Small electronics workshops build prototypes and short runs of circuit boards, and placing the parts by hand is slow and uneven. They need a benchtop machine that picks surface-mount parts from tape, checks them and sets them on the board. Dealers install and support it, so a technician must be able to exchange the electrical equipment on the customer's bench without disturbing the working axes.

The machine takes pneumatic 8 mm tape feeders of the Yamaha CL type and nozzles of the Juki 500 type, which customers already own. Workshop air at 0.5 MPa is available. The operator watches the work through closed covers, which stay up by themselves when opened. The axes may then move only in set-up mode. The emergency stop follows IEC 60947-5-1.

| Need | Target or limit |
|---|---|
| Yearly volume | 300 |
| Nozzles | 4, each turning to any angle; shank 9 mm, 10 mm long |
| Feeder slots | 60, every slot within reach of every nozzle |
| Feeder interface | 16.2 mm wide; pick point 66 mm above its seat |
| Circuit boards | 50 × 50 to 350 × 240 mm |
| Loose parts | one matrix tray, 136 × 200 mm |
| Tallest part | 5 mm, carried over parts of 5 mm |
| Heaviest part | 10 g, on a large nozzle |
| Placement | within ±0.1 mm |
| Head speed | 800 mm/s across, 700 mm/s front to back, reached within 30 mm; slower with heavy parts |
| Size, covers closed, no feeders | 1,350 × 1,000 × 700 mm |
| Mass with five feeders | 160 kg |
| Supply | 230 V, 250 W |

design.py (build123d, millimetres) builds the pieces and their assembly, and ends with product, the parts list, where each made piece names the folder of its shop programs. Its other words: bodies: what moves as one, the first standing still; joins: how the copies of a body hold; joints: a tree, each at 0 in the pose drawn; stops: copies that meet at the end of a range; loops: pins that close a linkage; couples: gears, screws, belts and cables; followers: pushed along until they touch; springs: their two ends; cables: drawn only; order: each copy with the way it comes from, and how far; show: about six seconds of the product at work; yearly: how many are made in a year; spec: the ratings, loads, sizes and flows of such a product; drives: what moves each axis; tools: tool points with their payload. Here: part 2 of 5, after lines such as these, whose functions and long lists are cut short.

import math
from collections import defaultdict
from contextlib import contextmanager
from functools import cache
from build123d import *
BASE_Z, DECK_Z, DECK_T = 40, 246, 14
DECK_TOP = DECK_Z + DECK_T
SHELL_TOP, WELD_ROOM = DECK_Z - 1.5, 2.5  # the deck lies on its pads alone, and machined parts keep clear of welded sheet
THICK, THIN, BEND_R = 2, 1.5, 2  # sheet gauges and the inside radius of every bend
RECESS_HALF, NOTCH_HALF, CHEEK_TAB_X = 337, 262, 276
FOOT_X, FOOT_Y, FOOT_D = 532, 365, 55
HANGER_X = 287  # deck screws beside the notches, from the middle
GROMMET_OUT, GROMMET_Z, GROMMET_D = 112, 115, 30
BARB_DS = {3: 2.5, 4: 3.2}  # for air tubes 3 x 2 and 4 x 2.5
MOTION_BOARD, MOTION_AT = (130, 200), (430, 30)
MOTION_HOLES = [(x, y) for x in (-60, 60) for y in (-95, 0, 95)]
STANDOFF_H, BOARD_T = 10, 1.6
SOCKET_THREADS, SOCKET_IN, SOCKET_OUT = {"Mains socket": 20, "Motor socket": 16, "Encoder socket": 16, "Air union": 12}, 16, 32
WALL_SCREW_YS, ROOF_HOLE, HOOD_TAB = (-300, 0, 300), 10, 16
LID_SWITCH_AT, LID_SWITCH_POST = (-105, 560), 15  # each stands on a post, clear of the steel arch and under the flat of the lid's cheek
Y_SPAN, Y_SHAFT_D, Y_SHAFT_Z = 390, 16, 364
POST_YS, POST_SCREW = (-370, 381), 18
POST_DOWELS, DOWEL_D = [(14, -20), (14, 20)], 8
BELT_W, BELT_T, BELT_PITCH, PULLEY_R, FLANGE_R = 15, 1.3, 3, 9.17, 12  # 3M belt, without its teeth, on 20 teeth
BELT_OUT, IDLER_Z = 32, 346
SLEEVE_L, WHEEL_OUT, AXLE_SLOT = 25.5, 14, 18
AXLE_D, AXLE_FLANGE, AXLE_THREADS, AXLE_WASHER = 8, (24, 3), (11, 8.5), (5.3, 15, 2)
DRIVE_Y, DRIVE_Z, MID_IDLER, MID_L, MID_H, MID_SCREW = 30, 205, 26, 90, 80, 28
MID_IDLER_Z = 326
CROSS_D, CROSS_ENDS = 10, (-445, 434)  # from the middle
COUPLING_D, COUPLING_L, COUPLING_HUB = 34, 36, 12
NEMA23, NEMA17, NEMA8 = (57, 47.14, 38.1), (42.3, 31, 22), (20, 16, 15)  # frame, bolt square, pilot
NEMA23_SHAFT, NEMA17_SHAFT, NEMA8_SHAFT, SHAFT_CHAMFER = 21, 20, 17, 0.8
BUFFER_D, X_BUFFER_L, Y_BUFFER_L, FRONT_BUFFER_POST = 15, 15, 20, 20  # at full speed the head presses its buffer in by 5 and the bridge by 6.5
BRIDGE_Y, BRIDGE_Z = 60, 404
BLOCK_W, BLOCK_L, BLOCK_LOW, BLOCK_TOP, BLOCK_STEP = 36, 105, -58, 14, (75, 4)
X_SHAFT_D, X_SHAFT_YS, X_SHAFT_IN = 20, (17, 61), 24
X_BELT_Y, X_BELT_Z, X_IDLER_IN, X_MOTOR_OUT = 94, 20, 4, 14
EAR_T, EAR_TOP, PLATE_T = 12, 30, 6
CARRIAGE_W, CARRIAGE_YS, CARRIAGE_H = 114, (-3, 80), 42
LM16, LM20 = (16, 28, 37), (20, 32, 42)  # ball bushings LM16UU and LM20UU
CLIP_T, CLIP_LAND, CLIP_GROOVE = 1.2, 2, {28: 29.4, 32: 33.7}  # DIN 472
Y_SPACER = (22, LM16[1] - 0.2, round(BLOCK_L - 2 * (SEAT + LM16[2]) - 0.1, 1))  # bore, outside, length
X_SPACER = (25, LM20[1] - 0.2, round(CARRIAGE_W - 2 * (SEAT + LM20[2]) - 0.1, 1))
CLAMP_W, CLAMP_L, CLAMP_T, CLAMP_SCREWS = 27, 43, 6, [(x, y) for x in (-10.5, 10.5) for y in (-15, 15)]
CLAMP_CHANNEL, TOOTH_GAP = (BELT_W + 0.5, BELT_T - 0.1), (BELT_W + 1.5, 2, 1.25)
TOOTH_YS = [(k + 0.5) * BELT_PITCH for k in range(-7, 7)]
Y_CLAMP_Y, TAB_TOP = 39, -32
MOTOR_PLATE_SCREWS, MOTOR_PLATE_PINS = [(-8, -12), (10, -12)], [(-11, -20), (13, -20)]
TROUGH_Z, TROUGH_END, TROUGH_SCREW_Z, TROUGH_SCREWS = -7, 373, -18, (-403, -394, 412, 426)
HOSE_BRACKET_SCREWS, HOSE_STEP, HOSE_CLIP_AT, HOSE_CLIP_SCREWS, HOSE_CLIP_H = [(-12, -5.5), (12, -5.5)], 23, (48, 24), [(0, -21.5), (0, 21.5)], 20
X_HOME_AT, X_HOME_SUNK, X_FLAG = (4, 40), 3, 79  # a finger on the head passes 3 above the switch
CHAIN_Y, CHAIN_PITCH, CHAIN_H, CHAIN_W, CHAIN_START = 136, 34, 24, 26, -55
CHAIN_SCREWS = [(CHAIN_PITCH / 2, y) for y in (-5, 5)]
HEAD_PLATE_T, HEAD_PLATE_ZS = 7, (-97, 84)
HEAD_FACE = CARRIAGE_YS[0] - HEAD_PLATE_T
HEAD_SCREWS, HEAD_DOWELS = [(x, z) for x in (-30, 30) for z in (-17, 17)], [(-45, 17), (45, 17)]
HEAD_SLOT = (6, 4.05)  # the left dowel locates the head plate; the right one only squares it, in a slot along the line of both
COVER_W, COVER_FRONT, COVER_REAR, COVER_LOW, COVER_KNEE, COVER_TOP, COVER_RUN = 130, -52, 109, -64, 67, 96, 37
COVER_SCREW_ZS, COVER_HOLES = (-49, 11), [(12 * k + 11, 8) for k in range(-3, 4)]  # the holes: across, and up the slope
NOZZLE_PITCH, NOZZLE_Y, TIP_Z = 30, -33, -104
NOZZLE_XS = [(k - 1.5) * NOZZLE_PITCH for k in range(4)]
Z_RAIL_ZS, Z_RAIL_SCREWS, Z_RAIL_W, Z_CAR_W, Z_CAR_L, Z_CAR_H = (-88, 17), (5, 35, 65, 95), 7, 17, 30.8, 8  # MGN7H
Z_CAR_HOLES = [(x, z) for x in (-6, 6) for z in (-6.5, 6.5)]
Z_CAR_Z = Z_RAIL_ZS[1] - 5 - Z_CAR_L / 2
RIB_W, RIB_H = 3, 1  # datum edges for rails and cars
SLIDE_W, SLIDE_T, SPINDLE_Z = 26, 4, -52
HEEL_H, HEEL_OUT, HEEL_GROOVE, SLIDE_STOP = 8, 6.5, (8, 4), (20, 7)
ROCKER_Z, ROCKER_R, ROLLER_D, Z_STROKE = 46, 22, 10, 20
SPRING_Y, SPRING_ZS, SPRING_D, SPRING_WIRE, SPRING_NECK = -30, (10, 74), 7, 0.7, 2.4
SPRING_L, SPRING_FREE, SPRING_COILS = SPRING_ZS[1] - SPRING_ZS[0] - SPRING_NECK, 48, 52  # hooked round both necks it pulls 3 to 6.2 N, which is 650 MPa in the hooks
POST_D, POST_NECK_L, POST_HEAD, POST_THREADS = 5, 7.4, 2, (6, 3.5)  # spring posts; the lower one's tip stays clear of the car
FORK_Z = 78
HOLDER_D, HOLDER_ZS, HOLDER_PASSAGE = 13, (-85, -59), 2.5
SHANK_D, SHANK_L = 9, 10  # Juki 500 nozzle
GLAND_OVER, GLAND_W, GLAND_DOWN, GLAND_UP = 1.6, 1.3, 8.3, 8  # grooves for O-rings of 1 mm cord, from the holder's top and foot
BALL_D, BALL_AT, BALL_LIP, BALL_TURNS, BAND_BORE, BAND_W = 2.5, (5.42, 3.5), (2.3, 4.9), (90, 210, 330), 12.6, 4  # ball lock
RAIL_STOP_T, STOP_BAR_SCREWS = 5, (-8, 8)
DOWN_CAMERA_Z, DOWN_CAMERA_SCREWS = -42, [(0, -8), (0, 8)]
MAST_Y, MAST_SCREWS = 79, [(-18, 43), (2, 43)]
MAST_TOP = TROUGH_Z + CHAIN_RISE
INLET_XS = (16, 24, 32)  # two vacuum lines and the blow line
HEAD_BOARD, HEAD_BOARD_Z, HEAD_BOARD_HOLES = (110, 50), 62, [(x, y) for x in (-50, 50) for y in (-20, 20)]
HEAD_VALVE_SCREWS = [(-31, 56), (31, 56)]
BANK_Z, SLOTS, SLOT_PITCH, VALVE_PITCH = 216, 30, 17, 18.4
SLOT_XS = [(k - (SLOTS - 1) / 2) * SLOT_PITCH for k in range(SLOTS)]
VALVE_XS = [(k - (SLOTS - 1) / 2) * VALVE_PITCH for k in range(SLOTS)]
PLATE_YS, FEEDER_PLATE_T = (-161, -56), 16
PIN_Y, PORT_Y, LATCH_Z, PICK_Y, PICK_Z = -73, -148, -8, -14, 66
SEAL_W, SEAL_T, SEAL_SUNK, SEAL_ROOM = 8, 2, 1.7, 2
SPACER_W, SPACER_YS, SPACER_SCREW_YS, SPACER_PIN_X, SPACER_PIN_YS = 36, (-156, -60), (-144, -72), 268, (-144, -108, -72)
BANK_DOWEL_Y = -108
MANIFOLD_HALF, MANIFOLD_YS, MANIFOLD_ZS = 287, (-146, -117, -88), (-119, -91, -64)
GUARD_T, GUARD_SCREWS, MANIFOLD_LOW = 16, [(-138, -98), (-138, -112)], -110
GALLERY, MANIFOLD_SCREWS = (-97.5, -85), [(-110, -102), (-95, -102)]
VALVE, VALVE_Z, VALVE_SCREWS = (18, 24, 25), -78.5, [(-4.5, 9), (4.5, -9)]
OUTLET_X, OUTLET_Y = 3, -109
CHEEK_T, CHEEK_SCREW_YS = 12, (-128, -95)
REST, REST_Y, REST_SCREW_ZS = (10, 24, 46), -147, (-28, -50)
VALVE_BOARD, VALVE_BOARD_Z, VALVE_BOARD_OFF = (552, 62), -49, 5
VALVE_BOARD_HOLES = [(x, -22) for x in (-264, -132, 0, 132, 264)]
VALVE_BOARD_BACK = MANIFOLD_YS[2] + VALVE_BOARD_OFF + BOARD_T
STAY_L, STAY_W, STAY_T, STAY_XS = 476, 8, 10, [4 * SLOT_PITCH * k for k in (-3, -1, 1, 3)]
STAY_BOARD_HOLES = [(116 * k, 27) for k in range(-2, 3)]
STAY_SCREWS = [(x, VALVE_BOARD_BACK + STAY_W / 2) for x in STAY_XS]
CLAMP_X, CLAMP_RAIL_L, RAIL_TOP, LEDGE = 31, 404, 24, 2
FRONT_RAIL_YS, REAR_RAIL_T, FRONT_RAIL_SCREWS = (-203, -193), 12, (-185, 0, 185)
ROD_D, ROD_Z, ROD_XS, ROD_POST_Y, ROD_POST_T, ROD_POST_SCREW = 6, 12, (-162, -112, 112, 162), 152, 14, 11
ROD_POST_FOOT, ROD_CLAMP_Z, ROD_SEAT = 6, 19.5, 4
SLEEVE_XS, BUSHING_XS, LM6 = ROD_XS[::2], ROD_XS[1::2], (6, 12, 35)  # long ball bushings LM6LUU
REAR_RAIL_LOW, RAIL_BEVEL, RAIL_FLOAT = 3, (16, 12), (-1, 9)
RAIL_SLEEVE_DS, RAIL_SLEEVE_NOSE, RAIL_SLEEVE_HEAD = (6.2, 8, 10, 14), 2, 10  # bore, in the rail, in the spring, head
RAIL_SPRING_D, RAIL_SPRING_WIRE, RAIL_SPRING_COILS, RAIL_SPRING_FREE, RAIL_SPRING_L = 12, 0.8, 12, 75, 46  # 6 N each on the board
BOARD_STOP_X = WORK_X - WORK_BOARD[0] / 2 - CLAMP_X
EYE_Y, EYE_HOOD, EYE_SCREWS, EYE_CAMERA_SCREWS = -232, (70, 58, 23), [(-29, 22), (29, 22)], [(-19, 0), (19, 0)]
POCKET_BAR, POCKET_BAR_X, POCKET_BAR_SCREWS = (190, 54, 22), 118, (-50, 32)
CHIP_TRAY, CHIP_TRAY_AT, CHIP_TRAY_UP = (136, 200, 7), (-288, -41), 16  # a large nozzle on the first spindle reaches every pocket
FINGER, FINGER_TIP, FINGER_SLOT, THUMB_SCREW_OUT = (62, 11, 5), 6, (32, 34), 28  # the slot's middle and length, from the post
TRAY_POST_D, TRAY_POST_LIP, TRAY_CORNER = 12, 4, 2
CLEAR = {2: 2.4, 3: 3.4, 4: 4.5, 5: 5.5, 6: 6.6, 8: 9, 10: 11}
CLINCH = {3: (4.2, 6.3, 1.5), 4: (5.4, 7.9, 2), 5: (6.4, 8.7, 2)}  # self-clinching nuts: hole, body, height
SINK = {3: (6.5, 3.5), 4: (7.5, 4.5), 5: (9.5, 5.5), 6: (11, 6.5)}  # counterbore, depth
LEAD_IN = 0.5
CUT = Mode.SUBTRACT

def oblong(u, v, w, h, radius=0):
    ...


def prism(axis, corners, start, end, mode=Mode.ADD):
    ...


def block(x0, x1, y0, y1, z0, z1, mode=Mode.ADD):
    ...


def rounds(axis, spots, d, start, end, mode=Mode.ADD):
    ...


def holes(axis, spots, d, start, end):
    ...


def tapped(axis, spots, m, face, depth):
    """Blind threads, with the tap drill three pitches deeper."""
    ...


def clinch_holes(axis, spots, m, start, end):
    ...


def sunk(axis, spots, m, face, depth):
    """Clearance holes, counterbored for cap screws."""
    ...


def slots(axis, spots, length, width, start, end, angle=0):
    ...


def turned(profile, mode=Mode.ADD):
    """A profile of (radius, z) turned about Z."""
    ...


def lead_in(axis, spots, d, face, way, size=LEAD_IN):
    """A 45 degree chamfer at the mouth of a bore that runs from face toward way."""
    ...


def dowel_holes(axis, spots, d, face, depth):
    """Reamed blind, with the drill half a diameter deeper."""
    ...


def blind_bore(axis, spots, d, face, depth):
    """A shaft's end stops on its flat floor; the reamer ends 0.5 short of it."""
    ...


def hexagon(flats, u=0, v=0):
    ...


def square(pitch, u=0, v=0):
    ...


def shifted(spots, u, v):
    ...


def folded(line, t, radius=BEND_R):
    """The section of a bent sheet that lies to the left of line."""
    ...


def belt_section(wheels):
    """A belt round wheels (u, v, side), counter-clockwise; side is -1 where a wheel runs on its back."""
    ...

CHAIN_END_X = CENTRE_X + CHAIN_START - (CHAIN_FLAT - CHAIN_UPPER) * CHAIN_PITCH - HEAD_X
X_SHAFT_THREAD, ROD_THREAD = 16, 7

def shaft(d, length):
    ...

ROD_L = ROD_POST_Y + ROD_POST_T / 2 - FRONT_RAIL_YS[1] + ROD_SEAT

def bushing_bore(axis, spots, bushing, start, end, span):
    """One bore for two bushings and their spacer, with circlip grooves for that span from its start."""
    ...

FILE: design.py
def sleeve(bore, d, length):
    with BuildPart() as part:
        turned([(bore / 2, 0), (d / 2 - 0.5, 0), (d / 2, 0.5), (d / 2, length - 0.5), (d / 2 - 0.5, length), (bore / 2, length)])
    return part.part


def make_y_bushing_spacer():
    return sleeve(*Y_SPACER)


def make_x_bushing_spacer():
    return sleeve(*X_SPACER)


Y_BELT_TOP = IDLER_Z + PULLEY_R + BELT_T - BRIDGE_Z


def end_block(s, length, profile):
    """Rides on one Y shaft and holds both X shafts; s points outboard."""
    u, bore = BLOCK_W / 2, [(0, Y_SHAFT_Z - BRIDGE_Z)]
    shafts = [(y, 0) for y in X_SHAFT_YS]
    with BuildPart() as part:
        prism("X", [(0, BLOCK_LOW), (length, BLOCK_LOW), *profile], -u, u)
        block(s * u, s * (BELT_OUT + 14), Y_CLAMP_Y - CLAMP_L / 2, Y_CLAMP_Y + CLAMP_L / 2, Y_BELT_TOP, TAB_TOP)
        holes("Z", shifted(CLAMP_SCREWS, s * BELT_OUT, Y_CLAMP_Y), CLEAR[3], Y_BELT_TOP, TAB_TOP)
        bushing_bore("Y", bore, LM16, 0, length, BLOCK_L)
        holes("X", shafts, X_SHAFT_D, -s * u, s * (X_SHAFT_IN - u))
        holes("X", shafts, CLEAR[8], -u, u)
        lead_in("X", shafts, X_SHAFT_D, -s * u, s)
        tapped("X", [(sum(X_SHAFT_YS) / 2, 0)], 4, -s * u, s * 9)
    return part.part


def make_left_end_block():
    y, z, length = *BLOCK_STEP, BLOCK_L + PLATE_T
    with BuildPart() as part:
        add(end_block(-1, length, [(length, EAR_TOP), (BLOCK_L, EAR_TOP), (BLOCK_L, z), (y, z), (y, BLOCK_TOP), (EAR_T, BLOCK_TOP), (EAR_T, EAR_TOP), (0, EAR_TOP)]))
        block(-BLOCK_W / 2, -8, 0, length, BLOCK_TOP + 4, EAR_TOP, CUT)
        for y0, y1 in ((0, EAR_T), (BLOCK_L, length)):  # the idler slides to tension the belt
            slots("Y", [(X_IDLER_IN, X_BELT_Z)], 12, CLEAR[5], y0, y1)
        tapped("Y", [(Y_SPAN + x, TROUGH_SCREW_Z) for x in TROUGH_SCREWS[:2]], 4, length, -9)
    return part.part


def make_right_end_block():
    y, z = BLOCK_STEP
    with BuildPart() as part:
        add(end_block(1, BLOCK_L, [(BLOCK_L, z), (y, z), (y, BLOCK_TOP), (0, BLOCK_TOP)]))
        tapped("Y", MOTOR_PLATE_SCREWS, 4, BLOCK_L, -12)
        holes("Y", MOTOR_PLATE_PINS, 3, BLOCK_L - 7, BLOCK_L)
        block(-BLOCK_W / 2, BLOCK_W / 2, X_HOME_AT[1] - 4.1, X_HOME_AT[1] + 4.1, BLOCK_TOP - X_HOME_SUNK, BLOCK_TOP, CUT)
        tapped("Z", [X_HOME_AT], 3, BLOCK_TOP - X_HOME_SUNK, -6)
    return part.part


def make_x_motor_plate():
    """NEMA 23 face on its rear; in the right end block's x and z."""
    x, z, half = X_MOTOR_OUT, X_BELT_Z, 29
    with BuildPart() as part:
        prism("Y", [(x - half, -24), (x + half, -24), (x + half, z + half), (x - half, z + half)], 0, PLATE_T)
        holes("Y", [(x, z)], NEMA23[2] + 0.1, 0, PLATE_T)
        holes("Y", square(NEMA23[1], x, z) + [(u - Y_SPAN, TROUGH_SCREW_Z) for u in TROUGH_SCREWS[2:]], 4, 0, PLATE_T)
        sunk("Y", MOTOR_PLATE_SCREWS, 4, PLATE_T, -PLATE_T)
        holes("Y", MOTOR_PLATE_PINS, 3, 0, PLATE_T)
        holes("Y", shifted(HOSE_BRACKET_SCREWS, x, z + half), 4, 0, PLATE_T)
    return part.part


def make_belt_clamp():
    """Seven teeth of each belt end lie in its gaps; the screws draw its side rails onto the tab, so that the rubber bears no preload."""
    (wide, deep), (length, gap, tooth) = CLAMP_CHANNEL, TOOTH_GAP
    with BuildPart() as part:
        prism("Z", oblong(0, 0, CLAMP_W, CLAMP_L, 2), 0, CLAMP_T)
        block(-wide / 2, wide / 2, -CLAMP_L, CLAMP_L, CLAMP_T - deep, CLAMP_T, CUT)
        slots("Z", [(0, y) for y in TOOTH_YS], length, gap, CLAMP_T - deep - tooth, CLAMP_T)
        holes("Z", CLAMP_SCREWS, 3, 0, CLAMP_T)
    return part.part


def make_idler_spacer():
    return sleeve(*IDLER_SPACER, SPACER_L)


IDLER_SPACER, SPACER_L = (6, 10), BLOCK_L - SLEEVE_L - EAR_T - 0.1  # spacer and idler slide in between the ears
TROUGH_Y = BLOCK_L + PLATE_T


def make_chain_trough():
    rear = CHAIN_Y + CHAIN_W / 2 + 5
    with BuildPart() as part:
        prism("X", folded([(rear, TROUGH_Z + 12), (rear, TROUGH_Z), (TROUGH_Y, TROUGH_Z), (TROUGH_Y, TROUGH_Z - 17)], THIN), -Y_SPAN - BLOCK_W / 2, TROUGH_END)
        block(TROUGH_END, TROUGH_SCREWS[3] + 7, TROUGH_Y, TROUGH_Y + THIN, TROUGH_Z - 17, TROUGH_Z - 5)
        holes("Y", [(x, TROUGH_SCREW_Z) for x in TROUGH_SCREWS], CLEAR[4], TROUGH_Y, TROUGH_Y + THIN)
        holes("Z", shifted(CHAIN_SCREWS, CHAIN_START, CHAIN_Y), CLEAR[3], TROUGH_Z - THIN, TROUGH_Z)
    return part.part


def make_hose_bracket():
    """From the middle of the motor plate's top edge; its front flange is screwed to the plate's face."""
    face = -PLATE_T / 2
    with BuildPart() as part:
        prism("Y", folded([(-30, BEND_R), (28, BEND_R), (28, HOSE_STEP), (62, HOSE_STEP)], THICK), face + BEND_R, 2 * HOSE_CLIP_AT[1] - face - BEND_R)
        prism("X", folded([(face, -11), (face, BEND_R), (10, BEND_R)], THICK), -18, 18)
        holes("Y", HOSE_BRACKET_SCREWS, CLEAR[4], face - THICK, face)
        clinch_holes("Z", shifted(HOSE_CLIP_SCREWS, *HOSE_CLIP_AT), 3, HOSE_STEP, HOSE_STEP + THICK)
    return part.part


# ======== Head

X_BELT_LOW = X_BELT_Z - PULLEY_R - BELT_T
PLATE_HALF = COVER_W / 2 - THIN
COVER_SCREW_Y = HEAD_FACE + HEAD_PLATE_T / 2


def make_carriage():
    # One block on four ball bushings, with a tab for the belt
    u, w, (y0, y1) = CARRIAGE_W / 2, CARRIAGE_H / 2, CARRIAGE_YS
    shafts = [(y, 0) for y in X_SHAFT_YS]
    with BuildPart() as part:
        block(-u, u, y0, y1, -w, w)
        block(-CLAMP_L / 2, CLAMP_L / 2, y1, X_BELT_Y + 13.5, X_BELT_LOW - 8, X_BELT_LOW)
        holes("Z", [(y, X_BELT_Y + x) for x, y in CLAMP_SCREWS], CLEAR[3], X_BELT_LOW - 8, X_BELT_LOW)
        bushing_bore("X", shafts, LM20, -u, u, CARRIAGE_W)
        tapped("Y", HEAD_SCREWS, 4, y0, 9)
        dowel_holes("Y", HEAD_DOWELS, 4, y0, 7)
        tapped("Z", MAST_SCREWS, 4, w, -9)
    return part.part


def z_motor_screws():
    return [p for x in (-NOZZLE_PITCH, NOZZLE_PITCH) for p in square(NEMA17[1], x, ROCKER_Z)]


Z_RAIL_HOLES = [(x, Z_RAIL_ZS[0] + z) for x in NOZZLE_XS for z in Z_RAIL_SCREWS]
SLIDE_STOP_Z = SPINDLE_Z - SLIDE_T + HEEL_H + SLIDE_STOP[1] / 2
SLIDE_STOP_SCREWS = [(-5, 0), (5, 0)]
SLIDE_STOP_HOLES = [p for x in (-NOZZLE_PITCH, NOZZLE_PITCH) for p in shifted(SLIDE_STOP_SCREWS, x, SLIDE_STOP_Z)]
RIB_XS = [x + s * (NOZZLE_PITCH + Z_RAIL_W + RIB_W) / 2 for x in (-NOZZLE_PITCH, NOZZLE_PITCH) for s in (-1, 1)]
STOP_BAR_HOLES = [(x + u, Z_RAIL_ZS[0] - 3.5) for x in (-NOZZLE_PITCH, NOZZLE_PITCH) for u in STOP_BAR_SCREWS]
FORK_HOLES = [(x, FORK_Z) for x in (-NOZZLE_PITCH, NOZZLE_PITCH)]


def make_head_plate():
    (z0, z1), faces = HEAD_PLATE_ZS, (HEAD_FACE, HEAD_FACE + HEAD_PLATE_T)
    with BuildPart() as part:
        prism("Y", [(-PLATE_HALF, z0, 8), (PLATE_HALF, z0, 8), (PLATE_HALF, z1), (-PLATE_HALF, z1)], *faces)
        for x in RIB_XS:  # each rail is pushed against one
            prism("Y", oblong(x, Z_RAIL_ZS[0] + 50, RIB_W, 96), HEAD_FACE - RIB_H, HEAD_FACE)
        holes("Y", HEAD_DOWELS[:1], 4, *faces)
        lead_in("Y", HEAD_DOWELS[:1], 4, faces[1], -1)
        slots("Y", HEAD_DOWELS[1:], *HEAD_SLOT, *faces)
        chamfer(part.edges(Select.LAST).group_by(Axis.Y)[-1], LEAD_IN)
        holes("Y", [(x, ROCKER_Z) for x in (-NOZZLE_PITCH, NOZZLE_PITCH)], NEMA17[2] + 0.1, *faces)  # NEMA 17
        sunk("Y", z_motor_screws() + shifted(DOWN_CAMERA_SCREWS, 0, DOWN_CAMERA_Z), 3, HEAD_FACE, HEAD_PLATE_T)
        sunk("Y", HEAD_SCREWS, 4, HEAD_FACE, HEAD_PLATE_T)
        holes("Y", Z_RAIL_HOLES, 2, *faces)
        holes("Y", SLIDE_STOP_HOLES + STOP_BAR_HOLES + FORK_HOLES + [(x, SPRING_ZS[1]) for x in NOZZLE_XS], 3, *faces)
        for s in (-1, 1):
            tapped("X", [(COVER_SCREW_Y, z) for z in COVER_SCREW_ZS], 3, s * PLATE_HALF, -s * 7)
    return part.part


SLIDE_BACK, SLIDE_NOSE, SLIDE_TOP = HEAD_FACE - Z_CAR_H - NOZZLE_Y, 12, ROCKER_Z - ROLLER_D / 2 - SPINDLE_Z


def make_z_slide():
    # From the nozzle's axis and the NEMA 8 face. The roller bears on its top edge, and the heel, which straddles the rail, rises against the slide stop
    u, front, heel, car = SLIDE_W / 2, SLIDE_BACK - SLIDE_T, SLIDE_BACK + HEEL_OUT, Z_CAR_Z - SPINDLE_Z
    with BuildPart() as part:
        prism("X", [(-SLIDE_NOSE, -SLIDE_T), (SLIDE_BACK, -SLIDE_T), (SLIDE_BACK, SLIDE_TOP), (front, SLIDE_TOP), (front, 0), (-SLIDE_NOSE, 0)], -u, u)
        block(-u, u, SLIDE_BACK, heel, -SLIDE_T, HEEL_H - SLIDE_T)
        block(-HEEL_GROOVE[0] / 2, HEEL_GROOVE[0] / 2, heel - HEEL_GROOVE[1], heel, -SLIDE_T, HEEL_H - SLIDE_T, CUT)
        block(Z_CAR_W / 2, u, SLIDE_BACK, SLIDE_BACK + RIB_H, car - 10, car + 10)
        holes("Z", [(0, 0)], NEMA8[2] + 0.1, -SLIDE_T, 0)
        holes("Z", square(NEMA8[1]), CLEAR[2], -SLIDE_T, 0)
        holes("Y", shifted(Z_CAR_HOLES, 0, car), CLEAR[2], front, SLIDE_BACK)
        holes("Y", [(0, SPRING_ZS[0] - SPINDLE_Z)], 3, front, SLIDE_BACK)
    return part.part


ROCKER_T, VANE_T, ROCKER_BOSS = 6.5, 1.5, (8, 7)
ROCKER_FRONT = HEAD_FACE - 1 - ROCKER_T


def make_rocker():
    # Two roller arms and a vane for the level sensor, with z = 0 at its front
    half = [(5, -8, 2), (8, -4, 4), (ROCKER_R + 4, -4, 3.5), (ROCKER_R + 4, 4, 3.5), (7, 4, 4), (2, 11, 4), (2, 20)]
    with BuildPart() as part:
        prism("Z", half + [(-u, *rest) for u, *rest in half[::-1]], -ROCKER_T, 0)
        block(-9, 9, 7, 20, -ROCKER_T, -VANE_T, CUT)
        rounds("Z", [(0, 0)], ROCKER_BOSS[0], 0, ROCKER_BOSS[1])
        blind_bore("Z", [(0, 0)], 5, -ROCKER_T, ROCKER_T + ROCKER_FRONT - CARRIAGE_YS[0] + NEMA17_SHAFT)
        holes("Z", [(-ROCKER_R, 0), (ROCKER_R, 0)], 3, -ROCKER_T, 0)
        holes("Y", [(0, -ROCKER_T / 2)], 3, -8, 0)
    return part.part


POST_REACHES = (HEAD_FACE - SPRING_Y, HEAD_FACE - Z_CAR_H - SLIDE_T - SPRING_Y)


def spring_post(reach, thread):
    """Screwed in to its shoulder; the spring's hook lies in the neck."""
    r, neck, a, b = POST_D / 2, SPRING_NECK / 2, reach - POST_NECK_L / 2, reach + POST_NECK_L / 2
    with BuildPart() as part:
        turned([(0, -thread), (1.1, -thread), (1.5, 0.4 - thread), (1.5, -1), (1.1, -1), (1.1, 0), (r, 0), (r, a), (neck, a), (neck, b), (r, b), (r, b + POST_HEAD), (0, b + POST_HEAD)])
        block(-r, r, -0.5, 0.5, b + POST_HEAD - 1, b + POST_HEAD, CUT)
    return part.part


def make_upper_spring_post():
    return spring_post(POST_REACHES[0], POST_THREADS[0])


def make_lower_spring_post():
    return spring_post(POST_REACHES[1], POST_THREADS[1])


def coil_spring(d, wire, length):
    with BuildPart() as part:
        rounds("Z", [(0, 0)], d, 0, length)
        holes("Z", [(0, 0)], d - 2 * wire, 0, length)
    return part.part


def make_return_spring():
    return coil_spring(SPRING_D, SPRING_WIRE, SPRING_L)


HOLDER_L, HOLDER_SEAT = HOLDER_ZS[1] - HOLDER_ZS[0], HOLDER_ZS[1] - SPINDLE_Z + NEMA8_SHAFT


def make_nozzle_holder():
    """The motor's shaft stops in it from above, sealed below the set screw. From below it takes a Juki 500 nozzle, which three balls draw up against its foot."""
    r, z, (lip, lip_r) = HOLDER_D / 2, BALL_AT[1], BALL_LIP
    with BuildPart() as part:
        add(sleeve(HOLDER_PASSAGE, HOLDER_D, HOLDER_L))
        blind_bore("Z", [(0, 0)], 5, HOLDER_L, -HOLDER_SEAT)
        blind_bore("Z", [(0, 0)], SHANK_D, 0, SHANK_L + 1)
        for bore, at in ((5, HOLDER_L - GLAND_DOWN), (SHANK_D, GLAND_UP)):
            holes("Z", [(0, 0)], bore + GLAND_OVER, at - GLAND_W / 2, at + GLAND_W / 2)
        turned(oblong(BAND_BORE / 2 + 1, z, 2, BAND_W), CUT)
        for turn in BALL_TURNS:
            with Locations(Rot(0, 0, turn)):
                with Locations(Plane.YZ.offset(lip_r)), Locations((0, z)):
                    Cylinder(BALL_D / 2 + 0.05, r, align=(Align.CENTER, Align.CENTER, Align.MIN), mode=CUT)
                    Cylinder(lip / 2, lip_r, align=(Align.CENTER, Align.CENTER, Align.MAX), mode=CUT)
        holes("Y", [(0, HOLDER_L - 5)], 3, 0, r)
    return part.part


def make_slide_stop():
    with BuildPart() as part:
        prism("Z", oblong(0, 0, *SLIDE_STOP, 1), 0, RAIL_STOP_T)
        holes("Z", SLIDE_STOP_SCREWS, CLEAR[3], 0, RAIL_STOP_T)
    return part.part


def make_rail_stop():
    with BuildPart() as part:
        prism("Z", oblong(0, 0, NOZZLE_PITCH + 8, 7, 1), 0, RAIL_STOP_T)
        holes("Z", [(x, 0) for x in STOP_BAR_SCREWS], CLEAR[3], 0, RAIL_STOP_T)
    return part.part


def make_head_mast():
    # Carries valve block, junction board and the chain's end
    z = CARRIAGE_H / 2
    with BuildPart() as part:
        prism("X", folded([(36, z), (MAST_Y + THICK, z), (MAST_Y + THICK, MAST_TOP - THICK), (CHAIN_Y + CHAIN_W / 2, MAST_TOP - THICK)], THICK), -26, 10)
        prism("Y", oblong(0, HEAD_BOARD_Z, HEAD_BOARD[0] + 2, HEAD_BOARD[1] + 2, 3), MAST_Y, MAST_Y + THICK)
        block(0, X_FLAG, X_HOME_AT[1] - 4, X_HOME_AT[1] + 4, z, z + THICK)
        holes("Z", MAST_SCREWS, CLEAR[4], z, z + THICK)
        clinch_holes("Y", shifted(HEAD_BOARD_HOLES, 0, HEAD_BOARD_Z) + HEAD_VALVE_SCREWS, 3, MAST_Y, MAST_Y + THICK)
        holes("Z", shifted(CHAIN_SCREWS, CHAIN_END_X, CHAIN_Y), CLEAR[3], MAST_TOP - THICK, MAST_TOP)
    return part.part


def cover_line():
    return [(COVER_REAR, COVER_TOP), (COVER_FRONT + COVER_RUN, COVER_TOP), (COVER_FRONT, COVER_KNEE), (COVER_FRONT, COVER_LOW)]


def make_head_cover():
    with BuildPart() as part:
        prism("X", folded(cover_line(), THIN), -PLATE_HALF, PLATE_HALF)
        prism("Z", oblong(0, COVER_REAR, 104, 2 * (COVER_REAR - MAST_Y + 26), 6), COVER_TOP - THIN, COVER_TOP, CUT)
        with Locations(Pos(0, COVER_FRONT, COVER_KNEE) * Rot(math.degrees(math.atan2(COVER_TOP - COVER_KNEE, COVER_RUN)), 0, 0)), Locations(*COVER_HOLES):
            Cylinder(1.5, 4 * THIN, mode=CUT)
    return part.part


def make_cover_side():
    rear, top, knee, low = cover_line()
    with BuildPart() as part:
        prism("X", [rear, (*top, BEND_R + THIN), (*knee, BEND_R + THIN), low, (0, COVER_LOW, 5), (0, 68, 18), (103, 68, 18), (103, -25), (COVER_REAR, -25)], -THIN / 2, THIN / 2)
        holes("X", [(COVER_SCREW_Y, z) for z in COVER_SCREW_ZS], CLEAR[3], -THIN, THIN)
    return part.part

def circuit_board(size, spots):
    with BuildPart() as part:
        prism("Z", oblong(0, 0, *size), 0, BOARD_T)
        holes("Z", spots, 3.2, 0, BOARD_T)
    return part.part


def make_motion_board():
    return circuit_board(MOTION_BOARD, MOTION_HOLES)


def make_head_board():
    return circuit_board(HEAD_BOARD, HEAD_BOARD_HOLES)


def make_valve_board():
    return circuit_board(VALVE_BOARD, VALVE_BOARD_HOLES + STAY_BOARD_HOLES)


# ======== Feeder banks

SEAL_L = SLOTS * SLOT_PITCH


def make_feeder_plate():
    """Each slot has a pin hole, a latch hole and an air port, for feeders of the Yamaha CL kind."""
    half, low = RECESS_HALF - WELD_ROOM, -FEEDER_PLATE_T
    with BuildPart() as part:
        block(-half, half, *PLATE_YS, low, 0)
        prism("Z", oblong(0, PORT_Y, SEAL_L + SEAL_ROOM, SEAL_W + SEAL_ROOM, 3.5), -SEAL_SUNK, 0, CUT)
        for spots, d in (([(x, PIN_Y) for x in SLOT_XS], 4), ([(s * HANGER_X, BANK_DOWEL_Y) for s in (-1, 1)], DOWEL_D)):
            holes("Z", spots, d, low, 0)
            lead_in("Z", spots, d, 0, -1)
        holes("Z", [(x, PORT_Y) for x in SLOT_XS], 2.5, low, 0)
        tapped("Z", [(x, PORT_Y) for x in SLOT_XS], 5, low, 6)
        tapped("Z", STAY_SCREWS, 3, low, 8)
        holes("Y", [(x, LATCH_Z) for x in SLOT_XS], 3.2, PLATE_YS[0], PLATE_YS[0] + 7)
        lead_in("Y", [(x, LATCH_Z) for x in SLOT_XS], 3.2, PLATE_YS[0], 1)
        holes("Z", [(s * HANGER_X, y) for s in (-1, 1) for y in SPACER_SCREW_YS], 6, low, 0)
        sunk("Z", [(s * (MANIFOLD_HALF + CHEEK_T / 2), y) for s in (-1, 1) for y in CHEEK_SCREW_YS], 5, 0, low)
    return part.part


def make_board_stay():
    """Holds the valve board's upper edge under the feeder plate."""
    with BuildPart() as part:
        block(-STAY_L / 2, STAY_L / 2, VALVE_BOARD_BACK, VALVE_BOARD_BACK + STAY_W, -FEEDER_PLATE_T - STAY_T, -FEEDER_PLATE_T)
        holes("Z", STAY_SCREWS, CLEAR[3], -FEEDER_PLATE_T - STAY_T, -FEEDER_PLATE_T)
        holes("Y", shifted(STAY_BOARD_HOLES, 0, VALVE_BOARD_Z), 3, VALVE_BOARD_BACK, VALVE_BOARD_BACK + STAY_W)
    return part.part


def make_port_seal():
    with BuildPart() as part:
        prism("Z", oblong(0, 0, SEAL_L, SEAL_W, 3.5), 0, SEAL_T)
        holes("Z", [(x, 0) for x in SLOT_XS], 2.5, 0, SEAL_T)
    return part.part


SPACER_MID = sum(SPACER_YS) / 2


def make_plate_spacer():
    """Hangs the feeder plate from the deck; x = 0 is the notch's edge."""
    top = DECK_Z - BANK_Z
    with BuildPart() as part:
        block(0, SPACER_W, SPACER_YS[0] - SPACER_MID, SPACER_YS[1] - SPACER_MID, 0, top)
        holes("Z", [(HANGER_X - NOTCH_HALF, y - SPACER_MID) for y in SPACER_SCREW_YS], CLEAR[6], 0, top)
        holes("Z", [(HANGER_X - NOTCH_HALF, BANK_DOWEL_Y - SPACER_MID)], DOWEL_D + 1, 0, top)
        tapped("Z", [(SPACER_PIN_X - NOTCH_HALF, y - SPACER_MID) for y in SPACER_PIN_YS], 3, top, -8)
    return part.part


def make_bank_cheek():
    front, _, rear = MANIFOLD_YS
    top, low, u = -FEEDER_PLATE_T, MANIFOLD_ZS[0], CHEEK_T / 2
    with BuildPart() as part:
        prism("X", [(PLATE_YS[0] + 3, top), (PLATE_YS[0] + 3, top - 16, 10), (front, top - 62, 20), (front, low), (rear + 4, low), (rear + 4, top)], -u, u)
        holes("X", MANIFOLD_SCREWS + GUARD_SCREWS, CLEAR[5], -u, u)
        holes("X", [GALLERY], 17, -u, u)
        tapped("Z", [(0, y) for y in CHEEK_SCREW_YS], 5, top, -12)
    return part.part


MANIFOLD_SECTION = [(MANIFOLD_YS[1], MANIFOLD_LOW), (MANIFOLD_YS[2], MANIFOLD_LOW), (MANIFOLD_YS[2], MANIFOLD_ZS[2]), (MANIFOLD_YS[1], MANIFOLD_ZS[2])]
GALLERY_D, END_THREAD = 9, 10


def make_manifold():
    """An extrusion with one air gallery; each valve has a supply and an outlet port."""
    face, top = MANIFOLD_YS[1], MANIFOLD_ZS[2]
    with BuildPart() as part:
        prism("X", MANIFOLD_SECTION, -MANIFOLD_HALF, MANIFOLD_HALF)
        holes("X", [GALLERY], GALLERY_D, -MANIFOLD_HALF, MANIFOLD_HALF)
        for s in (-1, 1):
            holes("X", [GALLERY], 10, s * MANIFOLD_HALF, s * (MANIFOLD_HALF - END_THREAD))  # M10x1
            tapped("X", MANIFOLD_SCREWS, 5, s * MANIFOLD_HALF, -s * END_THREAD)
        tapped("Y", [p for x in VALVE_XS for p in shifted(VALVE_SCREWS, x, VALVE_Z)], 3, face, 7.5)
        holes("Y", [(x - 2, GALLERY[1]) for x in VALVE_XS], 2, face, GALLERY[0])
        holes("Y", [(x + OUTLET_X, top - 9) for x in VALVE_XS], 2, face, OUTLET_Y)
        outlets = [(x + OUTLET_X, OUTLET_Y) for x in VALVE_XS]
        holes("Z", outlets, 5, top, top - 6)
        holes("Z", outlets, 4.2, top, top - 12)
        tapped("Y", shifted(VALVE_BOARD_HOLES, 0, VALVE_BOARD_Z), 3, MANIFOLD_YS[2], -7)
    return part.part


def make_valve_guard():
    with BuildPart() as part:
        block(-MANIFOLD_HALF, MANIFOLD_HALF, MANIFOLD_YS[0], MANIFOLD_YS[0] + GUARD_T, *MANIFOLD_ZS[:2])
        for s in (-1, 1):
            tapped("X", GUARD_SCREWS, 5, s * MANIFOLD_HALF, -s * END_THREAD)
    return part.part


def make_plate_rest():
    t, w, h = REST
    with BuildPart() as part:
        block(-t / 2, t / 2, -w / 2, w / 2, -FEEDER_PLATE_T - h, -FEEDER_PLATE_T)
        slots("X", [(0, z) for z in REST_SCREW_ZS], 9, CLEAR[4], -t / 2, t / 2, 90)
    return part.part


# ======== Board clamp and upward camera

BOARD_SEAT = BANK_Z + PICK_Z - BOARD_T - DECK_TOP


def make_front_rail():
    """The board lies on the ledge at its rear, against the ledge's left end."""
    half, t = CLAMP_RAIL_L / 2, FRONT_RAIL_YS[1] - FRONT_RAIL_YS[0]
    rods = [(x, ROD_Z) for x in ROD_XS]
    with BuildPart() as part:
        block(-half, half, 0, t, 0, RAIL_TOP - 1)
        block(BOARD_STOP_X, half, t - LEDGE, t, BOARD_SEAT, RAIL_TOP, CUT)
        slots("Z", [(BOARD_STOP_X + 2, t)], 2 * LEDGE + 4, 4, BOARD_SEAT, RAIL_TOP, 90)  # room for the board's corner
        blind_bore("Y", rods, ROD_D, t, -ROD_SEAT)
        sunk("Y", rods, 3, 0, t)
        holes("Y", [(POCKET_BAR_X + x - CLAMP_X, ROD_Z) for x in POCKET_BAR_SCREWS], 5, 0, t)
        tapped("Z", [(x, t / 2) for x in FRONT_RAIL_SCREWS], 4, 0, 8)
    return part.part


def make_rear_rail():
    """Runs on two long ball bushings, and floats on two sleeves whose springs press it onto the board."""
    half, t, top, (run, rise) = CLAMP_RAIL_L / 2, REAR_RAIL_T, RAIL_TOP - 1, RAIL_BEVEL
    side = [(half - run, REAR_RAIL_LOW), (half, REAR_RAIL_LOW + rise), (half, top)]
    with BuildPart() as part:
        prism("Y", side + [(-x, z) for x, z in side[::-1]], 0, t)
        block(-half, half, 0, LEDGE, BOARD_SEAT, top, CUT)
        for xs, d in ((BUSHING_XS, LM6[1] + 0.05), (SLEEVE_XS, RAIL_SLEEVE_DS[1] + 0.2)):
            holes("Y", [(x, ROD_Z) for x in xs], d, 0, t)
            lead_in("Y", [(x, ROD_Z) for x in xs], d, t, -1)
    return part.part


RAIL_CLIP, RAIL_CLIP_Z = (7.6, 0.8, 0.9), RAIL_FLOAT[0]  # DIN 471 for 8: groove, thickness, groove's width
RAIL_SLEEVE_ZS = (RAIL_CLIP_Z - RAIL_CLIP[2] - RAIL_SLEEVE_NOSE, REAR_RAIL_T + RAIL_FLOAT[1], REAR_RAIL_T + RAIL_SPRING_L, REAR_RAIL_T + RAIL_SPRING_L + RAIL_SLEEVE_HEAD)


def make_rail_sleeve():
    """From the rail's front face. A thumb screw in its head locks it on the rod; the rail floats between its circlip and its shoulder."""
    (bore, nose, body, head), (front, shoulder, seat, end) = (d / 2 for d in RAIL_SLEEVE_DS), RAIL_SLEEVE_ZS
    with BuildPart() as part:
        turned([(bore, front), (nose - 0.3, front), (nose, front + 0.3), (nose, shoulder), (body, shoulder), (body, seat), (head, seat), (head, end - 0.5), (head - 0.5, end), (bore, end)])
        turned(oblong(RAIL_CLIP[0] / 2 + 1, RAIL_CLIP_Z - RAIL_CLIP[2] / 2, 2, RAIL_CLIP[2]), CUT)
        lead_in("Z", [(0, 0)], 2 * bore, end, -1)
        holes("X", [(0, (seat + end) / 2)], 3, 0, head)
    return part.part


def make_rail_spring():
    return coil_spring(RAIL_SPRING_D, RAIL_SPRING_WIRE, RAIL_SPRING_L)


def make_clamp_rod():
    with BuildPart() as part:
        add(shaft(ROD_D, ROD_L))
        tapped("Z", [(0, 0)], 3, 0, ROD_THREAD)
    return part.part


def make_rod_post():
    v, z = ROD_POST_T / 2, ROD_POST_FOOT
    with BuildPart() as part:
        prism("Y", [(-15, 0), (15, 0), (15, z), (7, z), (7, RAIL_TOP), (-7, RAIL_TOP), (-7, z), (-15, z)], -v, v)
        holes("Y", [(0, ROD_Z)], ROD_D, -v, v)
        block(-0.5, 0.5, -v, v, ROD_Z, RAIL_TOP, CUT)
        sunk("X", [(0, ROD_CLAMP_Z)], 3, 7, -7)
        holes("X", [(0, ROD_CLAMP_Z)], 3, -7, 0)
        for way in (-1, 1):
            lead_in("Y", [(0, ROD_Z)], ROD_D, way * v, -way)
        holes("Z", [(-ROD_POST_SCREW, 0), (ROD_POST_SCREW, 0)], CLEAR[3], 0, z)
    return part.part


def make_camera_hood():
    w, d, h = EYE_HOOD
    with BuildPart() as part:
        prism("Z", oblong(0, 0, w, d, 4), 0, h)
        holes("Z", [(0, 0)], 50, 0, h)
        tapped("Z", EYE_SCREWS, 4, 0, 8)
    return part.part


def make_pocket_bar():
    """Twelve pockets for loose chips, and one for rejects."""
    w, d, h = POCKET_BAR
    with BuildPart() as part:
        block(-w / 2, w / 2, -d / 2, d / 2, 0, h)
        for k in range(6):
            for y in (-12, 12):
                prism("Z", oblong(-80 + 25 * k, y, 20, 20, 3.5), h - 2, h, CUT)
        prism("Z", oblong(75, 0, 30, 44, 3.5), h - 4, h, CUT)
        holes("Y", [(x, ROD_Z) for x in POCKET_BAR_SCREWS], CLEAR[5], -d / 2, d / 2)
        holes("Y", [(x, ROD_Z) for x in POCKET_BAR_SCREWS], SINK[5][0], -d / 2, 6 - d / 2)
    return part.part


def make_tray_finger():
    """From the post at its tip."""
    length, w, t = FINGER
    with BuildPart() as part:
        prism("Z", oblong(length / 2 - FINGER_TIP, 0, length, w, 3), 0, t)
        slots("Z", [(FINGER_SLOT[0], 0)], FINGER_SLOT[1], CLEAR[4], 0, t)
        sunk("Z", [(0, 0)], 3, 0, t)
    return part.part


TRAY_POST_SEAT = CHIP_TRAY_UP - FINGER[2]


def make_tray_post():
    """A corner of the chip tray lies in its notch, at the height that the nozzles reach."""
    top = TRAY_POST_SEAT + TRAY_POST_LIP
    with BuildPart() as part:
        rounds("Z", [(0, 0)], TRAY_POST_D, 0, top)
        prism("Z", oblong(10 - TRAY_CORNER, 10 - TRAY_CORNER, 20, 20, 3), TRAY_POST_SEAT, top, CUT)
        tapped("Z", [(0, 0)], 3, 0, 7.5)
    return part.part



HEADS = {"ISO4762": {2: (3.8, 2), 3: (5.5, 3), 4: (7, 4), 5: (8.5, 5), 6: (10, 6), 8: (13, 8)}, "ISO7380": {3: (5.7, 1.65), 4: (7.6, 2.2), 5: (9.5, 2.75)}, "ISO7045": {3: (5.6, 2.4), 4: (8, 3.1)}}
KEY = {2: 1.5, 3: 2.5, 4: 3, 5: 4, 6: 5, 8: 6}
NUTS = {3: (5.5, 2.4), 4: (7, 3.2), 5: (8, 4.7), 10: (16, 5)}


def shank(m, length):
    tip = min(0.12 * m, 0.6)
    return [(0, -length), (m / 2 - tip, -length), (m / 2, tip - length), (m / 2, 0)]


@cache
def cap_screw(m, length):
    d, h = HEADS["ISO4762"][m]
    with BuildPart() as part:
        turned(shank(m, length) + [(d / 2, 0), (d / 2, 0.9 * h), (d / 2 - 0.08 * h, h), (0, h)])
        prism("Z", hexagon(KEY[m]), 0.45 * h, h, CUT)
    return part.part


@cache
def button_screw(m, length):
    d, h = HEADS["ISO7380"][m]
    with BuildPart() as part:
        turned(shank(m, length) + [(d / 2, 0), (d / 2, 0.15 * h), (0.45 * d, 0.4 * h), (0.24 * d, h), (0, h)])
        prism("Z", hexagon(KEY[m - 1]), 0.35 * h, h, CUT)
    return part.part


@cache
def pan_screw(m, length):
    d, h = HEADS["ISO7045"][m]
    with BuildPart() as part:
        turned(shank(m, length) + [(d / 2, 0), (d / 2, 0.45 * h), (0.29 * d, h), (0, h)])
        block(-d / 4, d / 4, -0.3, 0.3, h / 2, h, CUT)
        block(-0.3, 0.3, -d / 4, d / 4, h / 2, h, CUT)
    return part.part


def make_tension_screw():
    with BuildPart() as part:
        turned(shank(4, 40) + [(0, 0)])
        prism("Z", hexagon(NUTS[4][0]), 0, 2.8)
    return part.part


@cache
def dowel(d, length):
    with BuildPart() as part:
        Cylinder(d / 2, length, align=(Align.CENTER, Align.CENTER, Align.MIN))
        chamfer(part.edges().filter_by(GeomType.CIRCLE), d / 10)
    return part.part


@cache
def set_screw(m, length):
    with BuildPart() as part:
        turned(shank(m, length) + [(0, 0)])
        prism("Z", hexagon(m / 2), -0.4 * length, 0, CUT)
    return part.part


@cache
def nut(m):
    with BuildPart() as part:
        prism("Z", hexagon(NUTS[m][0]), 0, NUTS[m][1])
        holes("Z", [(0, 0)], m, 0, NUTS[m][1])
    return part.part


@cache
def ring(bore, d, z0, z1):
    with BuildPart() as part:
        turned([(bore / 2, z0), (d / 2, z0), (d / 2, z1), (bore / 2, z1)])
    return part.part


@cache
def outer_ring(inner, d, width):
    """With its balls and both shields."""
    r, shield = inner / 2 + 0.05, 0.39 * d
    with BuildPart() as part:
        half = [(r, 0.3), (shield, 0.3), (shield, 0), (d / 2 - 0.3, 0), (d / 2, 0.3)]
        turned(half + [(u, width - z) for u, z in half[::-1]])
    return part.part


@cache
def stud(m, length):
    with BuildPart() as part:
        turned([(0, 0), (m / 2, 0), (m / 2, length - 0.12 * m), (0.38 * m, length), (0, length)])
    return part.part


@cache
def clinch_nut(m):
    hole, d, h = CLINCH[m]
    with BuildPart() as part:
        turned([(m / 2, -0.9), (hole / 2, -0.9), (hole / 2, 0), (d / 2, 0), (d / 2, h), (m / 2, h)])
    return part.part


def make_lock_nut():
    with BuildPart() as part:
        add(nut(5))
        turned([(2.5, 4.7), (3.75, 4.7), (3.2, 6.2), (2.5, 6.2)])
    return part.part


def make_rail_screw():
    with BuildPart() as part:
        turned(shank(3, 10) + [(6, 0, 0.3), (6, 2.5, 0.3), (0, 2.5)])
    return part.part


def make_shaft_collar():
    with BuildPart() as part:
        add(sleeve(CROSS_D, 20, 10))
        holes("X", [(0, 5)], 5, 0, 10)
    return part.part


@cache
def deck_grommet(bore, d):
    r = d / 2
    with BuildPart() as part:
        turned([(bore / 2, -2), (r, -2), (r + 1, 0), (r, 0), (r, DECK_T), (r + 3, DECK_T), (r + 3, DECK_T + 3, 1), (bore / 2, DECK_T + 3)])
    return part.part


def make_roof_plug():
    r = ROOF_HOLE / 2
    with BuildPart() as part:
        turned([(0, -THIN - 2), (r - 0.5, -THIN - 2), (r + 0.6, -THIN), (r, -THIN), (r, 0), (r + 1.5, 0), (r + 1, 0.8), (0, 0.8)])
    return part.part


def make_rail_clip():
    with BuildPart() as part:
        rounds("Z", [(0, -0.4)], 10.2, 0, RAIL_CLIP[1])
        holes("Z", [(0, 0)], RAIL_CLIP[0], 0, RAIL_CLIP[1])
        block(-0.8, 0.8, 0, 10, 0, RAIL_CLIP[1], CUT)
    return part.part


@cache
def panel_socket(d):
    """With its straight plug; the thread points to -z."""
    with BuildPart() as part:
        turned([(0, -SOCKET_IN), (d / 2, -SOCKET_IN), (d / 2, 0), (d / 2 + 2, 0), (d / 2 + 2, 2), (d / 2, 2), (d / 2, 5), (d / 2 + 1, 5), (d / 2 + 1, 14), (d / 2, 14), (d / 2, SOCKET_OUT, 3), (0, SOCKET_OUT)])
    return part.part


@cache
def socket_nut(d):
    with BuildPart() as part:
        prism("Z", hexagon(d + 3), 0, 3)
        holes("Z", [(0, 0)], d, 0, 3)
    return part.part


def make_thumb_screw():
    with BuildPart() as part:
        turned(shank(4, 16) + [(4, 0), (4, 6), (8, 6), (8, 9, 0.5), (0, 9)])
    return part.part


def make_foot():
    r = FOOT_D / 2
    with BuildPart() as part:
        turned([(0, 0), (r, 0, 4), (r, 12, 4), (r - 8, 24, 4), (9, 28), (5, 28), (5, 60), (0, 60)])
    return part.part


def make_grommet():
    r = GROMMET_D / 2
    with BuildPart() as part:
        turned([(r - 3, -2), (r + 3, -2, 1), (r + 3, 0), (r, 0), (r, THICK), (r + 1.5, THICK), (r, THICK + 2), (r - 3, THICK + 2)])
    return part.part


@cache
def buffer(length):
    with BuildPart() as part:
        turned([(0, -6), (2, -6), (2, 0), (BUFFER_D / 2, 0), (BUFFER_D / 2, length, 1), (0, length)])
    return part.part


@cache
def buffer_post(length):
    with BuildPart() as part:
        prism("Z", hexagon(8), 0, length)
        rounds("Z", [(0, 0)], 4, -7, 0)
        holes("Z", [(0, 0)], 4, length - 7.5, length)
    return part.part


def make_lid_switch_post():
    with BuildPart() as part:
        prism("Z", hexagon(5.5), 0, LID_SWITCH_POST)
        rounds("Z", [(0, 0)], 3, -6, 0)
        holes("Z", [(0, 0)], 3, LID_SWITCH_POST - 7, LID_SWITCH_POST)
    return part.part


def make_lid_stop():
    with BuildPart() as part:
        turned([(0, -6), (2, -6), (2, 0), (5, 0), (5, 12, 1), (0, 12)])
    return part.part


@cache
def ball_bushing(size):
    d, outside, length = size
    with BuildPart() as part:
        turned([(d / 2 + 0.02, 0), (outside / 2 - 0.5, 0), (outside / 2, 0.5), (outside / 2, length - 0.5), (outside / 2 - 0.5, length), (d / 2 + 0.02, length)])
    return part.part


@cache
def circlip(d):
    with BuildPart() as part:
        rounds("Z", [(0, 0)], CLIP_GROOVE[d], 0, CLIP_T)
        holes("Z", [(0, 0.4)], d - 4, 0, CLIP_T)
        block(-3, 3, 0, d, 0, CLIP_T, CUT)
    return part.part


def belt_grooves(z):
    """20 teeth of 3 mm, about the middle of the belt."""
    with Locations((0, 0, z)), PolarLocations(PULLEY_R - 0.3, 20):
        Cylinder(0.9, 17, mode=CUT)


@cache
def idler_wheel(r, toothed=False):
    """Flanged idler with its bearings; z = 0 is the sleeve's foot."""
    half = [(4.05, 10), (r + FLANGE_R - PULLEY_R, 10), (r + FLANGE_R - PULLEY_R, 8.5), (r, 8.5)]
    with BuildPart() as part:
        turned([(u, WHEEL_OUT + z) for u, z in half] + [(u, WHEEL_OUT - z) for u, z in half[::-1]])
        if toothed:
            belt_grooves(WHEEL_OUT)
    return part.part


@cache
def idler_sleeve(more=0):
    """Its foot may be longer by more."""
    with BuildPart() as part:
        turned([(2.5, -more), (6, -more), (6, WHEEL_OUT - 10.2), (4, WHEEL_OUT - 10.2), (4, WHEEL_OUT + 10.2), (5, WHEEL_OUT + 10.2), (5, SLEEVE_L), (2.5, SLEEVE_L)])
    return part.part


X_PULLEY_SCREW, Y_PULLEY_SCREW = -3, -15


@cache
def pulley(bore, hub, screw):
    """20 teeth of 3 mm; z = 0 is the middle of the belt, and the hub, if there is one, points to -z."""
    collar = [(7, -10 - hub), (7, -9 - hub), (9, -9 - hub), (9, -10)] if hub else []
    with BuildPart() as part:
        turned([(bore / 2, -10 - hub), *collar, (FLANGE_R, -10), (FLANGE_R, -8.5), (PULLEY_R, -8.5), (PULLEY_R, 8.5), (FLANGE_R, 8.5), (FLANGE_R, 10), (bore / 2, 10)])
        belt_grooves(0)
        holes("X", [(0, screw)], 4, 0, FLANGE_R)
    return part.part


COUPLING_SCREWS = [(11, s * (COUPLING_L - COUPLING_HUB) / 2) for s in (-1, 1)]


def make_coupling():
    """Two slit clamp hubs, with a disc pack on each side of the middle ring."""
    r, end, inner = COUPLING_D / 2, COUPLING_L / 2, COUPLING_L / 2 - COUPLING_HUB
    half = [(r, end), (r, inner), (r - 2, inner), (r - 2, inner - 3), (r, inner - 3)]
    with BuildPart() as part:
        turned([(4, -end), *[(u, -z) for u, z in half], *half[::-1], (CROSS_D / 2, end), (CROSS_D / 2, inner), (6, inner), (6, -inner), (4, -inner)])
        for s in (-1, 1):
            block(0, r, -0.5, 0.5, s * inner, s * end, CUT)
        holes("Y", COUPLING_SCREWS, 4, -r, 0)
        holes("Y", COUPLING_SCREWS, CLEAR[4], 0, r)
        holes("Y", COUPLING_SCREWS, SINK[4][0], 4, r)
    return part.part


Y_WHEELS = [(POST_YS[0], IDLER_Z, 1), (DRIVE_Y - MID_IDLER, MID_IDLER_Z, -1), (DRIVE_Y, DRIVE_Z, 1), (DRIVE_Y + MID_IDLER, MID_IDLER_Z, -1), (POST_YS[1] - (AXLE_SLOT - AXLE_D) / 2, IDLER_Z, 1)]  # the belt draws the rear axle to the end of its slot
X_WHEELS = [(X_IDLER_IN - Y_SPAN, X_BELT_Z, 1), (Y_SPAN + X_MOTOR_OUT, X_BELT_Z, 1)]


def make_y_belt():
    with BuildPart() as part:
        prism("X", belt_section(Y_WHEELS), -BELT_W / 2, BELT_W / 2)
    return part.part


def make_x_belt():
    with BuildPart() as part:
        prism("Y", belt_section(X_WHEELS), -BELT_W / 2, BELT_W / 2)
    return part.part


@cache
def stepper_case(frame, length, shaft_d, encoder=0):
    """Face at z = 0 and shaft toward +z. The NEMA 23 has plain holes in its flange, the others are tapped."""
    side, bolts, pilot = frame
    half, cut = side / 2, side * (0.25 if encoder else 0.08)
    with BuildPart() as part:
        prism("Z", [(u * a, u * b) for u in (1, -1) for a, b in ((half, cut - half), (half, half - cut), (half - cut, half), (cut - half, half))], -length, 0)
        rounds("Z", [(0, 0)], pilot, 0, 1.5)
        if encoder:
            prism("Z", oblong(0, 0, side, side, 4), -5, 0)
            for u, v in square(side - 6):
                prism("Z", oblong(u, v, 15, 15, 3), -length, -5, CUT)
            prism("Z", oblong(0, 0, side - 19, side - 2, 5), -length - encoder, -length)
            holes("Z", square(bolts), CLEAR[4], -5, 0)
        else:
            holes("Z", square(bolts), 3 if side > 30 else 2, -5.5 if side > 30 else -3.5, 0)
        holes("Z", [(0, 0)], side * 0.5 + 0.4, 5.8 - length, -5.8)
        holes("Z", [(0, 0)], shaft_d + 0.1, -length, 1.5)
    return part.part


@cache
def stepper_rotor(frame, length, shaft_d, reach, tail=0):
    """With a flat for the set screw toward +x; one with a tail is hollow."""
    with BuildPart() as part:
        rounds("Z", [(0, 0)], shaft_d, -length - tail + (not tail), reach)
        chamfer(part.edges().sort_by(Axis.Z)[-1], SHAFT_CHAMFER)
        rounds("Z", [(0, 0)], frame[0] * 0.5, 6 - length, -6)
        block(shaft_d / 2 - 0.5, shaft_d, -shaft_d, shaft_d, 6, reach - 3 * bool(tail), CUT)
        if tail:
            holes("Z", [(0, 0)], 2, -length - tail, reach)
    return part.part


def make_swivel():
    """Sealed cap over the hollow shaft's tail, with a barb on top."""
    with BuildPart() as part:
        turned([(2.55, 0), (6, 0), (6, 10, 1), (BARB_DS[3] / 2, 10), (BARB_DS[3] / 2, 15), (0.8, 15), (0.8, 8), (2.55, 8)])
    return part.part


@cache
def nozzle(tip, bore):
    """From its tip; the holder's balls press on the upper flank of the groove in its shank."""
    seat, stem, r = HOLDER_ZS[0] - TIP_Z, max(1.6, tip / 2 - 0.4), SHANK_D / 2 - 0.02
    groove = [(r, 2.2), (4, 2.9), (4, 3.65), (r, 4.35)]
    with BuildPart() as part:
        turned([(bore / 2, 0), (tip / 2, 0), (stem, 4), (stem, 10), (r, 12), *shifted(groove, 0, seat), (r, seat + SHANK_L - 1), (r - 0.6, seat + SHANK_L), (0.8, seat + SHANK_L), (0.8, 5)])
    return part.part


def make_nozzle_collar():
    seat, r = HOLDER_ZS[0] - TIP_Z, SHANK_D / 2 - 0.02
    with BuildPart() as part:
        turned([(r, 12), (5.5, 12), (8, 14.5), (8, 16), (6, 16.5), (6, seat), (r, seat)])
    return part.part


def make_lock_ball():
    with BuildPart() as part:
        Sphere(BALL_D / 2)
    return part.part


@cache
def o_ring(bore):
    with BuildPart() as part:
        Torus(bore / 2 + 0.5, 0.5)
    return part.part


def make_earth_lug():
    with BuildPart() as part:
        prism("Z", oblong(5, 0, 19, 9, 4), 0, 0.8)
        rounds("X", [(0, 2.5)], 5, 8, 16)
        holes("Z", [(0, 0)], 4.3, 0, 0.8)
    return part.part


def make_z_rail():
    length = Z_RAIL_ZS[1] - Z_RAIL_ZS[0]
    with BuildPart() as part:
        block(-Z_RAIL_W / 2, Z_RAIL_W / 2, -4.8, 0, 0, length)
        for s in (-1, 1):
            block(s * 2.9, s * 3.5, -3.9, -2.7, 0, length, CUT)
        spots = [(0, z) for z in range(5, length, 15)]
        holes("Y", spots, CLEAR[2], -4.8, 0)
        holes("Y", spots, 4.2, -4.8, -2.5)
    return part.part


def make_z_car():
    half = Z_CAR_L / 2
    with BuildPart() as part:
        block(-Z_CAR_W / 2, Z_CAR_W / 2, -Z_CAR_H, -1.5, -half, half)
        block(-3.55, 3.55, -4.9, 0, -half, half, CUT)
        for s in (-1, 1):
            block(s * 2.95, s * 3.55, -3.85, -2.75, -half, half)
        holes("Y", Z_CAR_HOLES, 2, -Z_CAR_H, 3 - Z_CAR_H)
    return part.part


def make_optical_fork():
    """From its screw; the vane passes between the legs."""
    with BuildPart() as part:
        prism("X", [(0, 4), (0, -14), (-5, -14), (-5, -10), (-8.5, -10), (-8.5, -14), (-13, -14), (-13, -5), (-3, -5), (-3, 4)], -3, 3)
        holes("Y", [(0, 0)], 3.2, -3, 0)
    return part.part


def make_proximity_switch():
    """From its screw; it senses at its +x end."""
    with BuildPart() as part:
        block(-8, 22, -4, 4, 0, 7)
        holes("Z", [(0, 0)], 3.2, 0, 7)
    return part.part


def make_up_camera():
    with BuildPart() as part:
        prism("Z", oblong(0, 0, 46, 28, 3), -3, 0)
        block(-14, 14, -14, 14, -28, 0)
        turned([(0, 0), (7, 0), (7, 6), (8, 6), (8, 10), (6, 10), (6, 9), (0, 9)])
        holes("Z", EYE_CAMERA_SCREWS, CLEAR[3], -3, 0)
    return part.part


def make_down_camera():
    """Its back is y = 0; the lens and its ring light look down."""
    with BuildPart() as part:
        block(-15, 15, 0, 30, -15, 15)
        rounds("Z", [(0, 15)], 14, -30, -15)
        rounds("Z", [(0, 15)], 29, -36, -30)
        holes("Z", [(0, 15)], 11, -36, -32)
        holes("Y", DOWN_CAMERA_SCREWS, 3, 0, 6)
    return part.part


def make_head_valves():
    """Four valves on one sub-base, its back at y = 0."""
    with BuildPart() as part:
        block(-35, 35, -12, 0, -12, 8)
        for x in NOZZLE_XS:
            block(x * 0.4 - 5, x * 0.4 + 5, -24, -12, -12, 22)
            rounds("Z", [(x * 0.4, -18)], BARB_DS[3], 22, 27)
        for x in INLET_XS:
            rounds("Z", [(x, -6)], BARB_DS[4], 8, 14)
        holes("Y", [(x, 0) for x, _ in HEAD_VALVE_SCREWS], CLEAR[3], -12, 0)
    return part.part
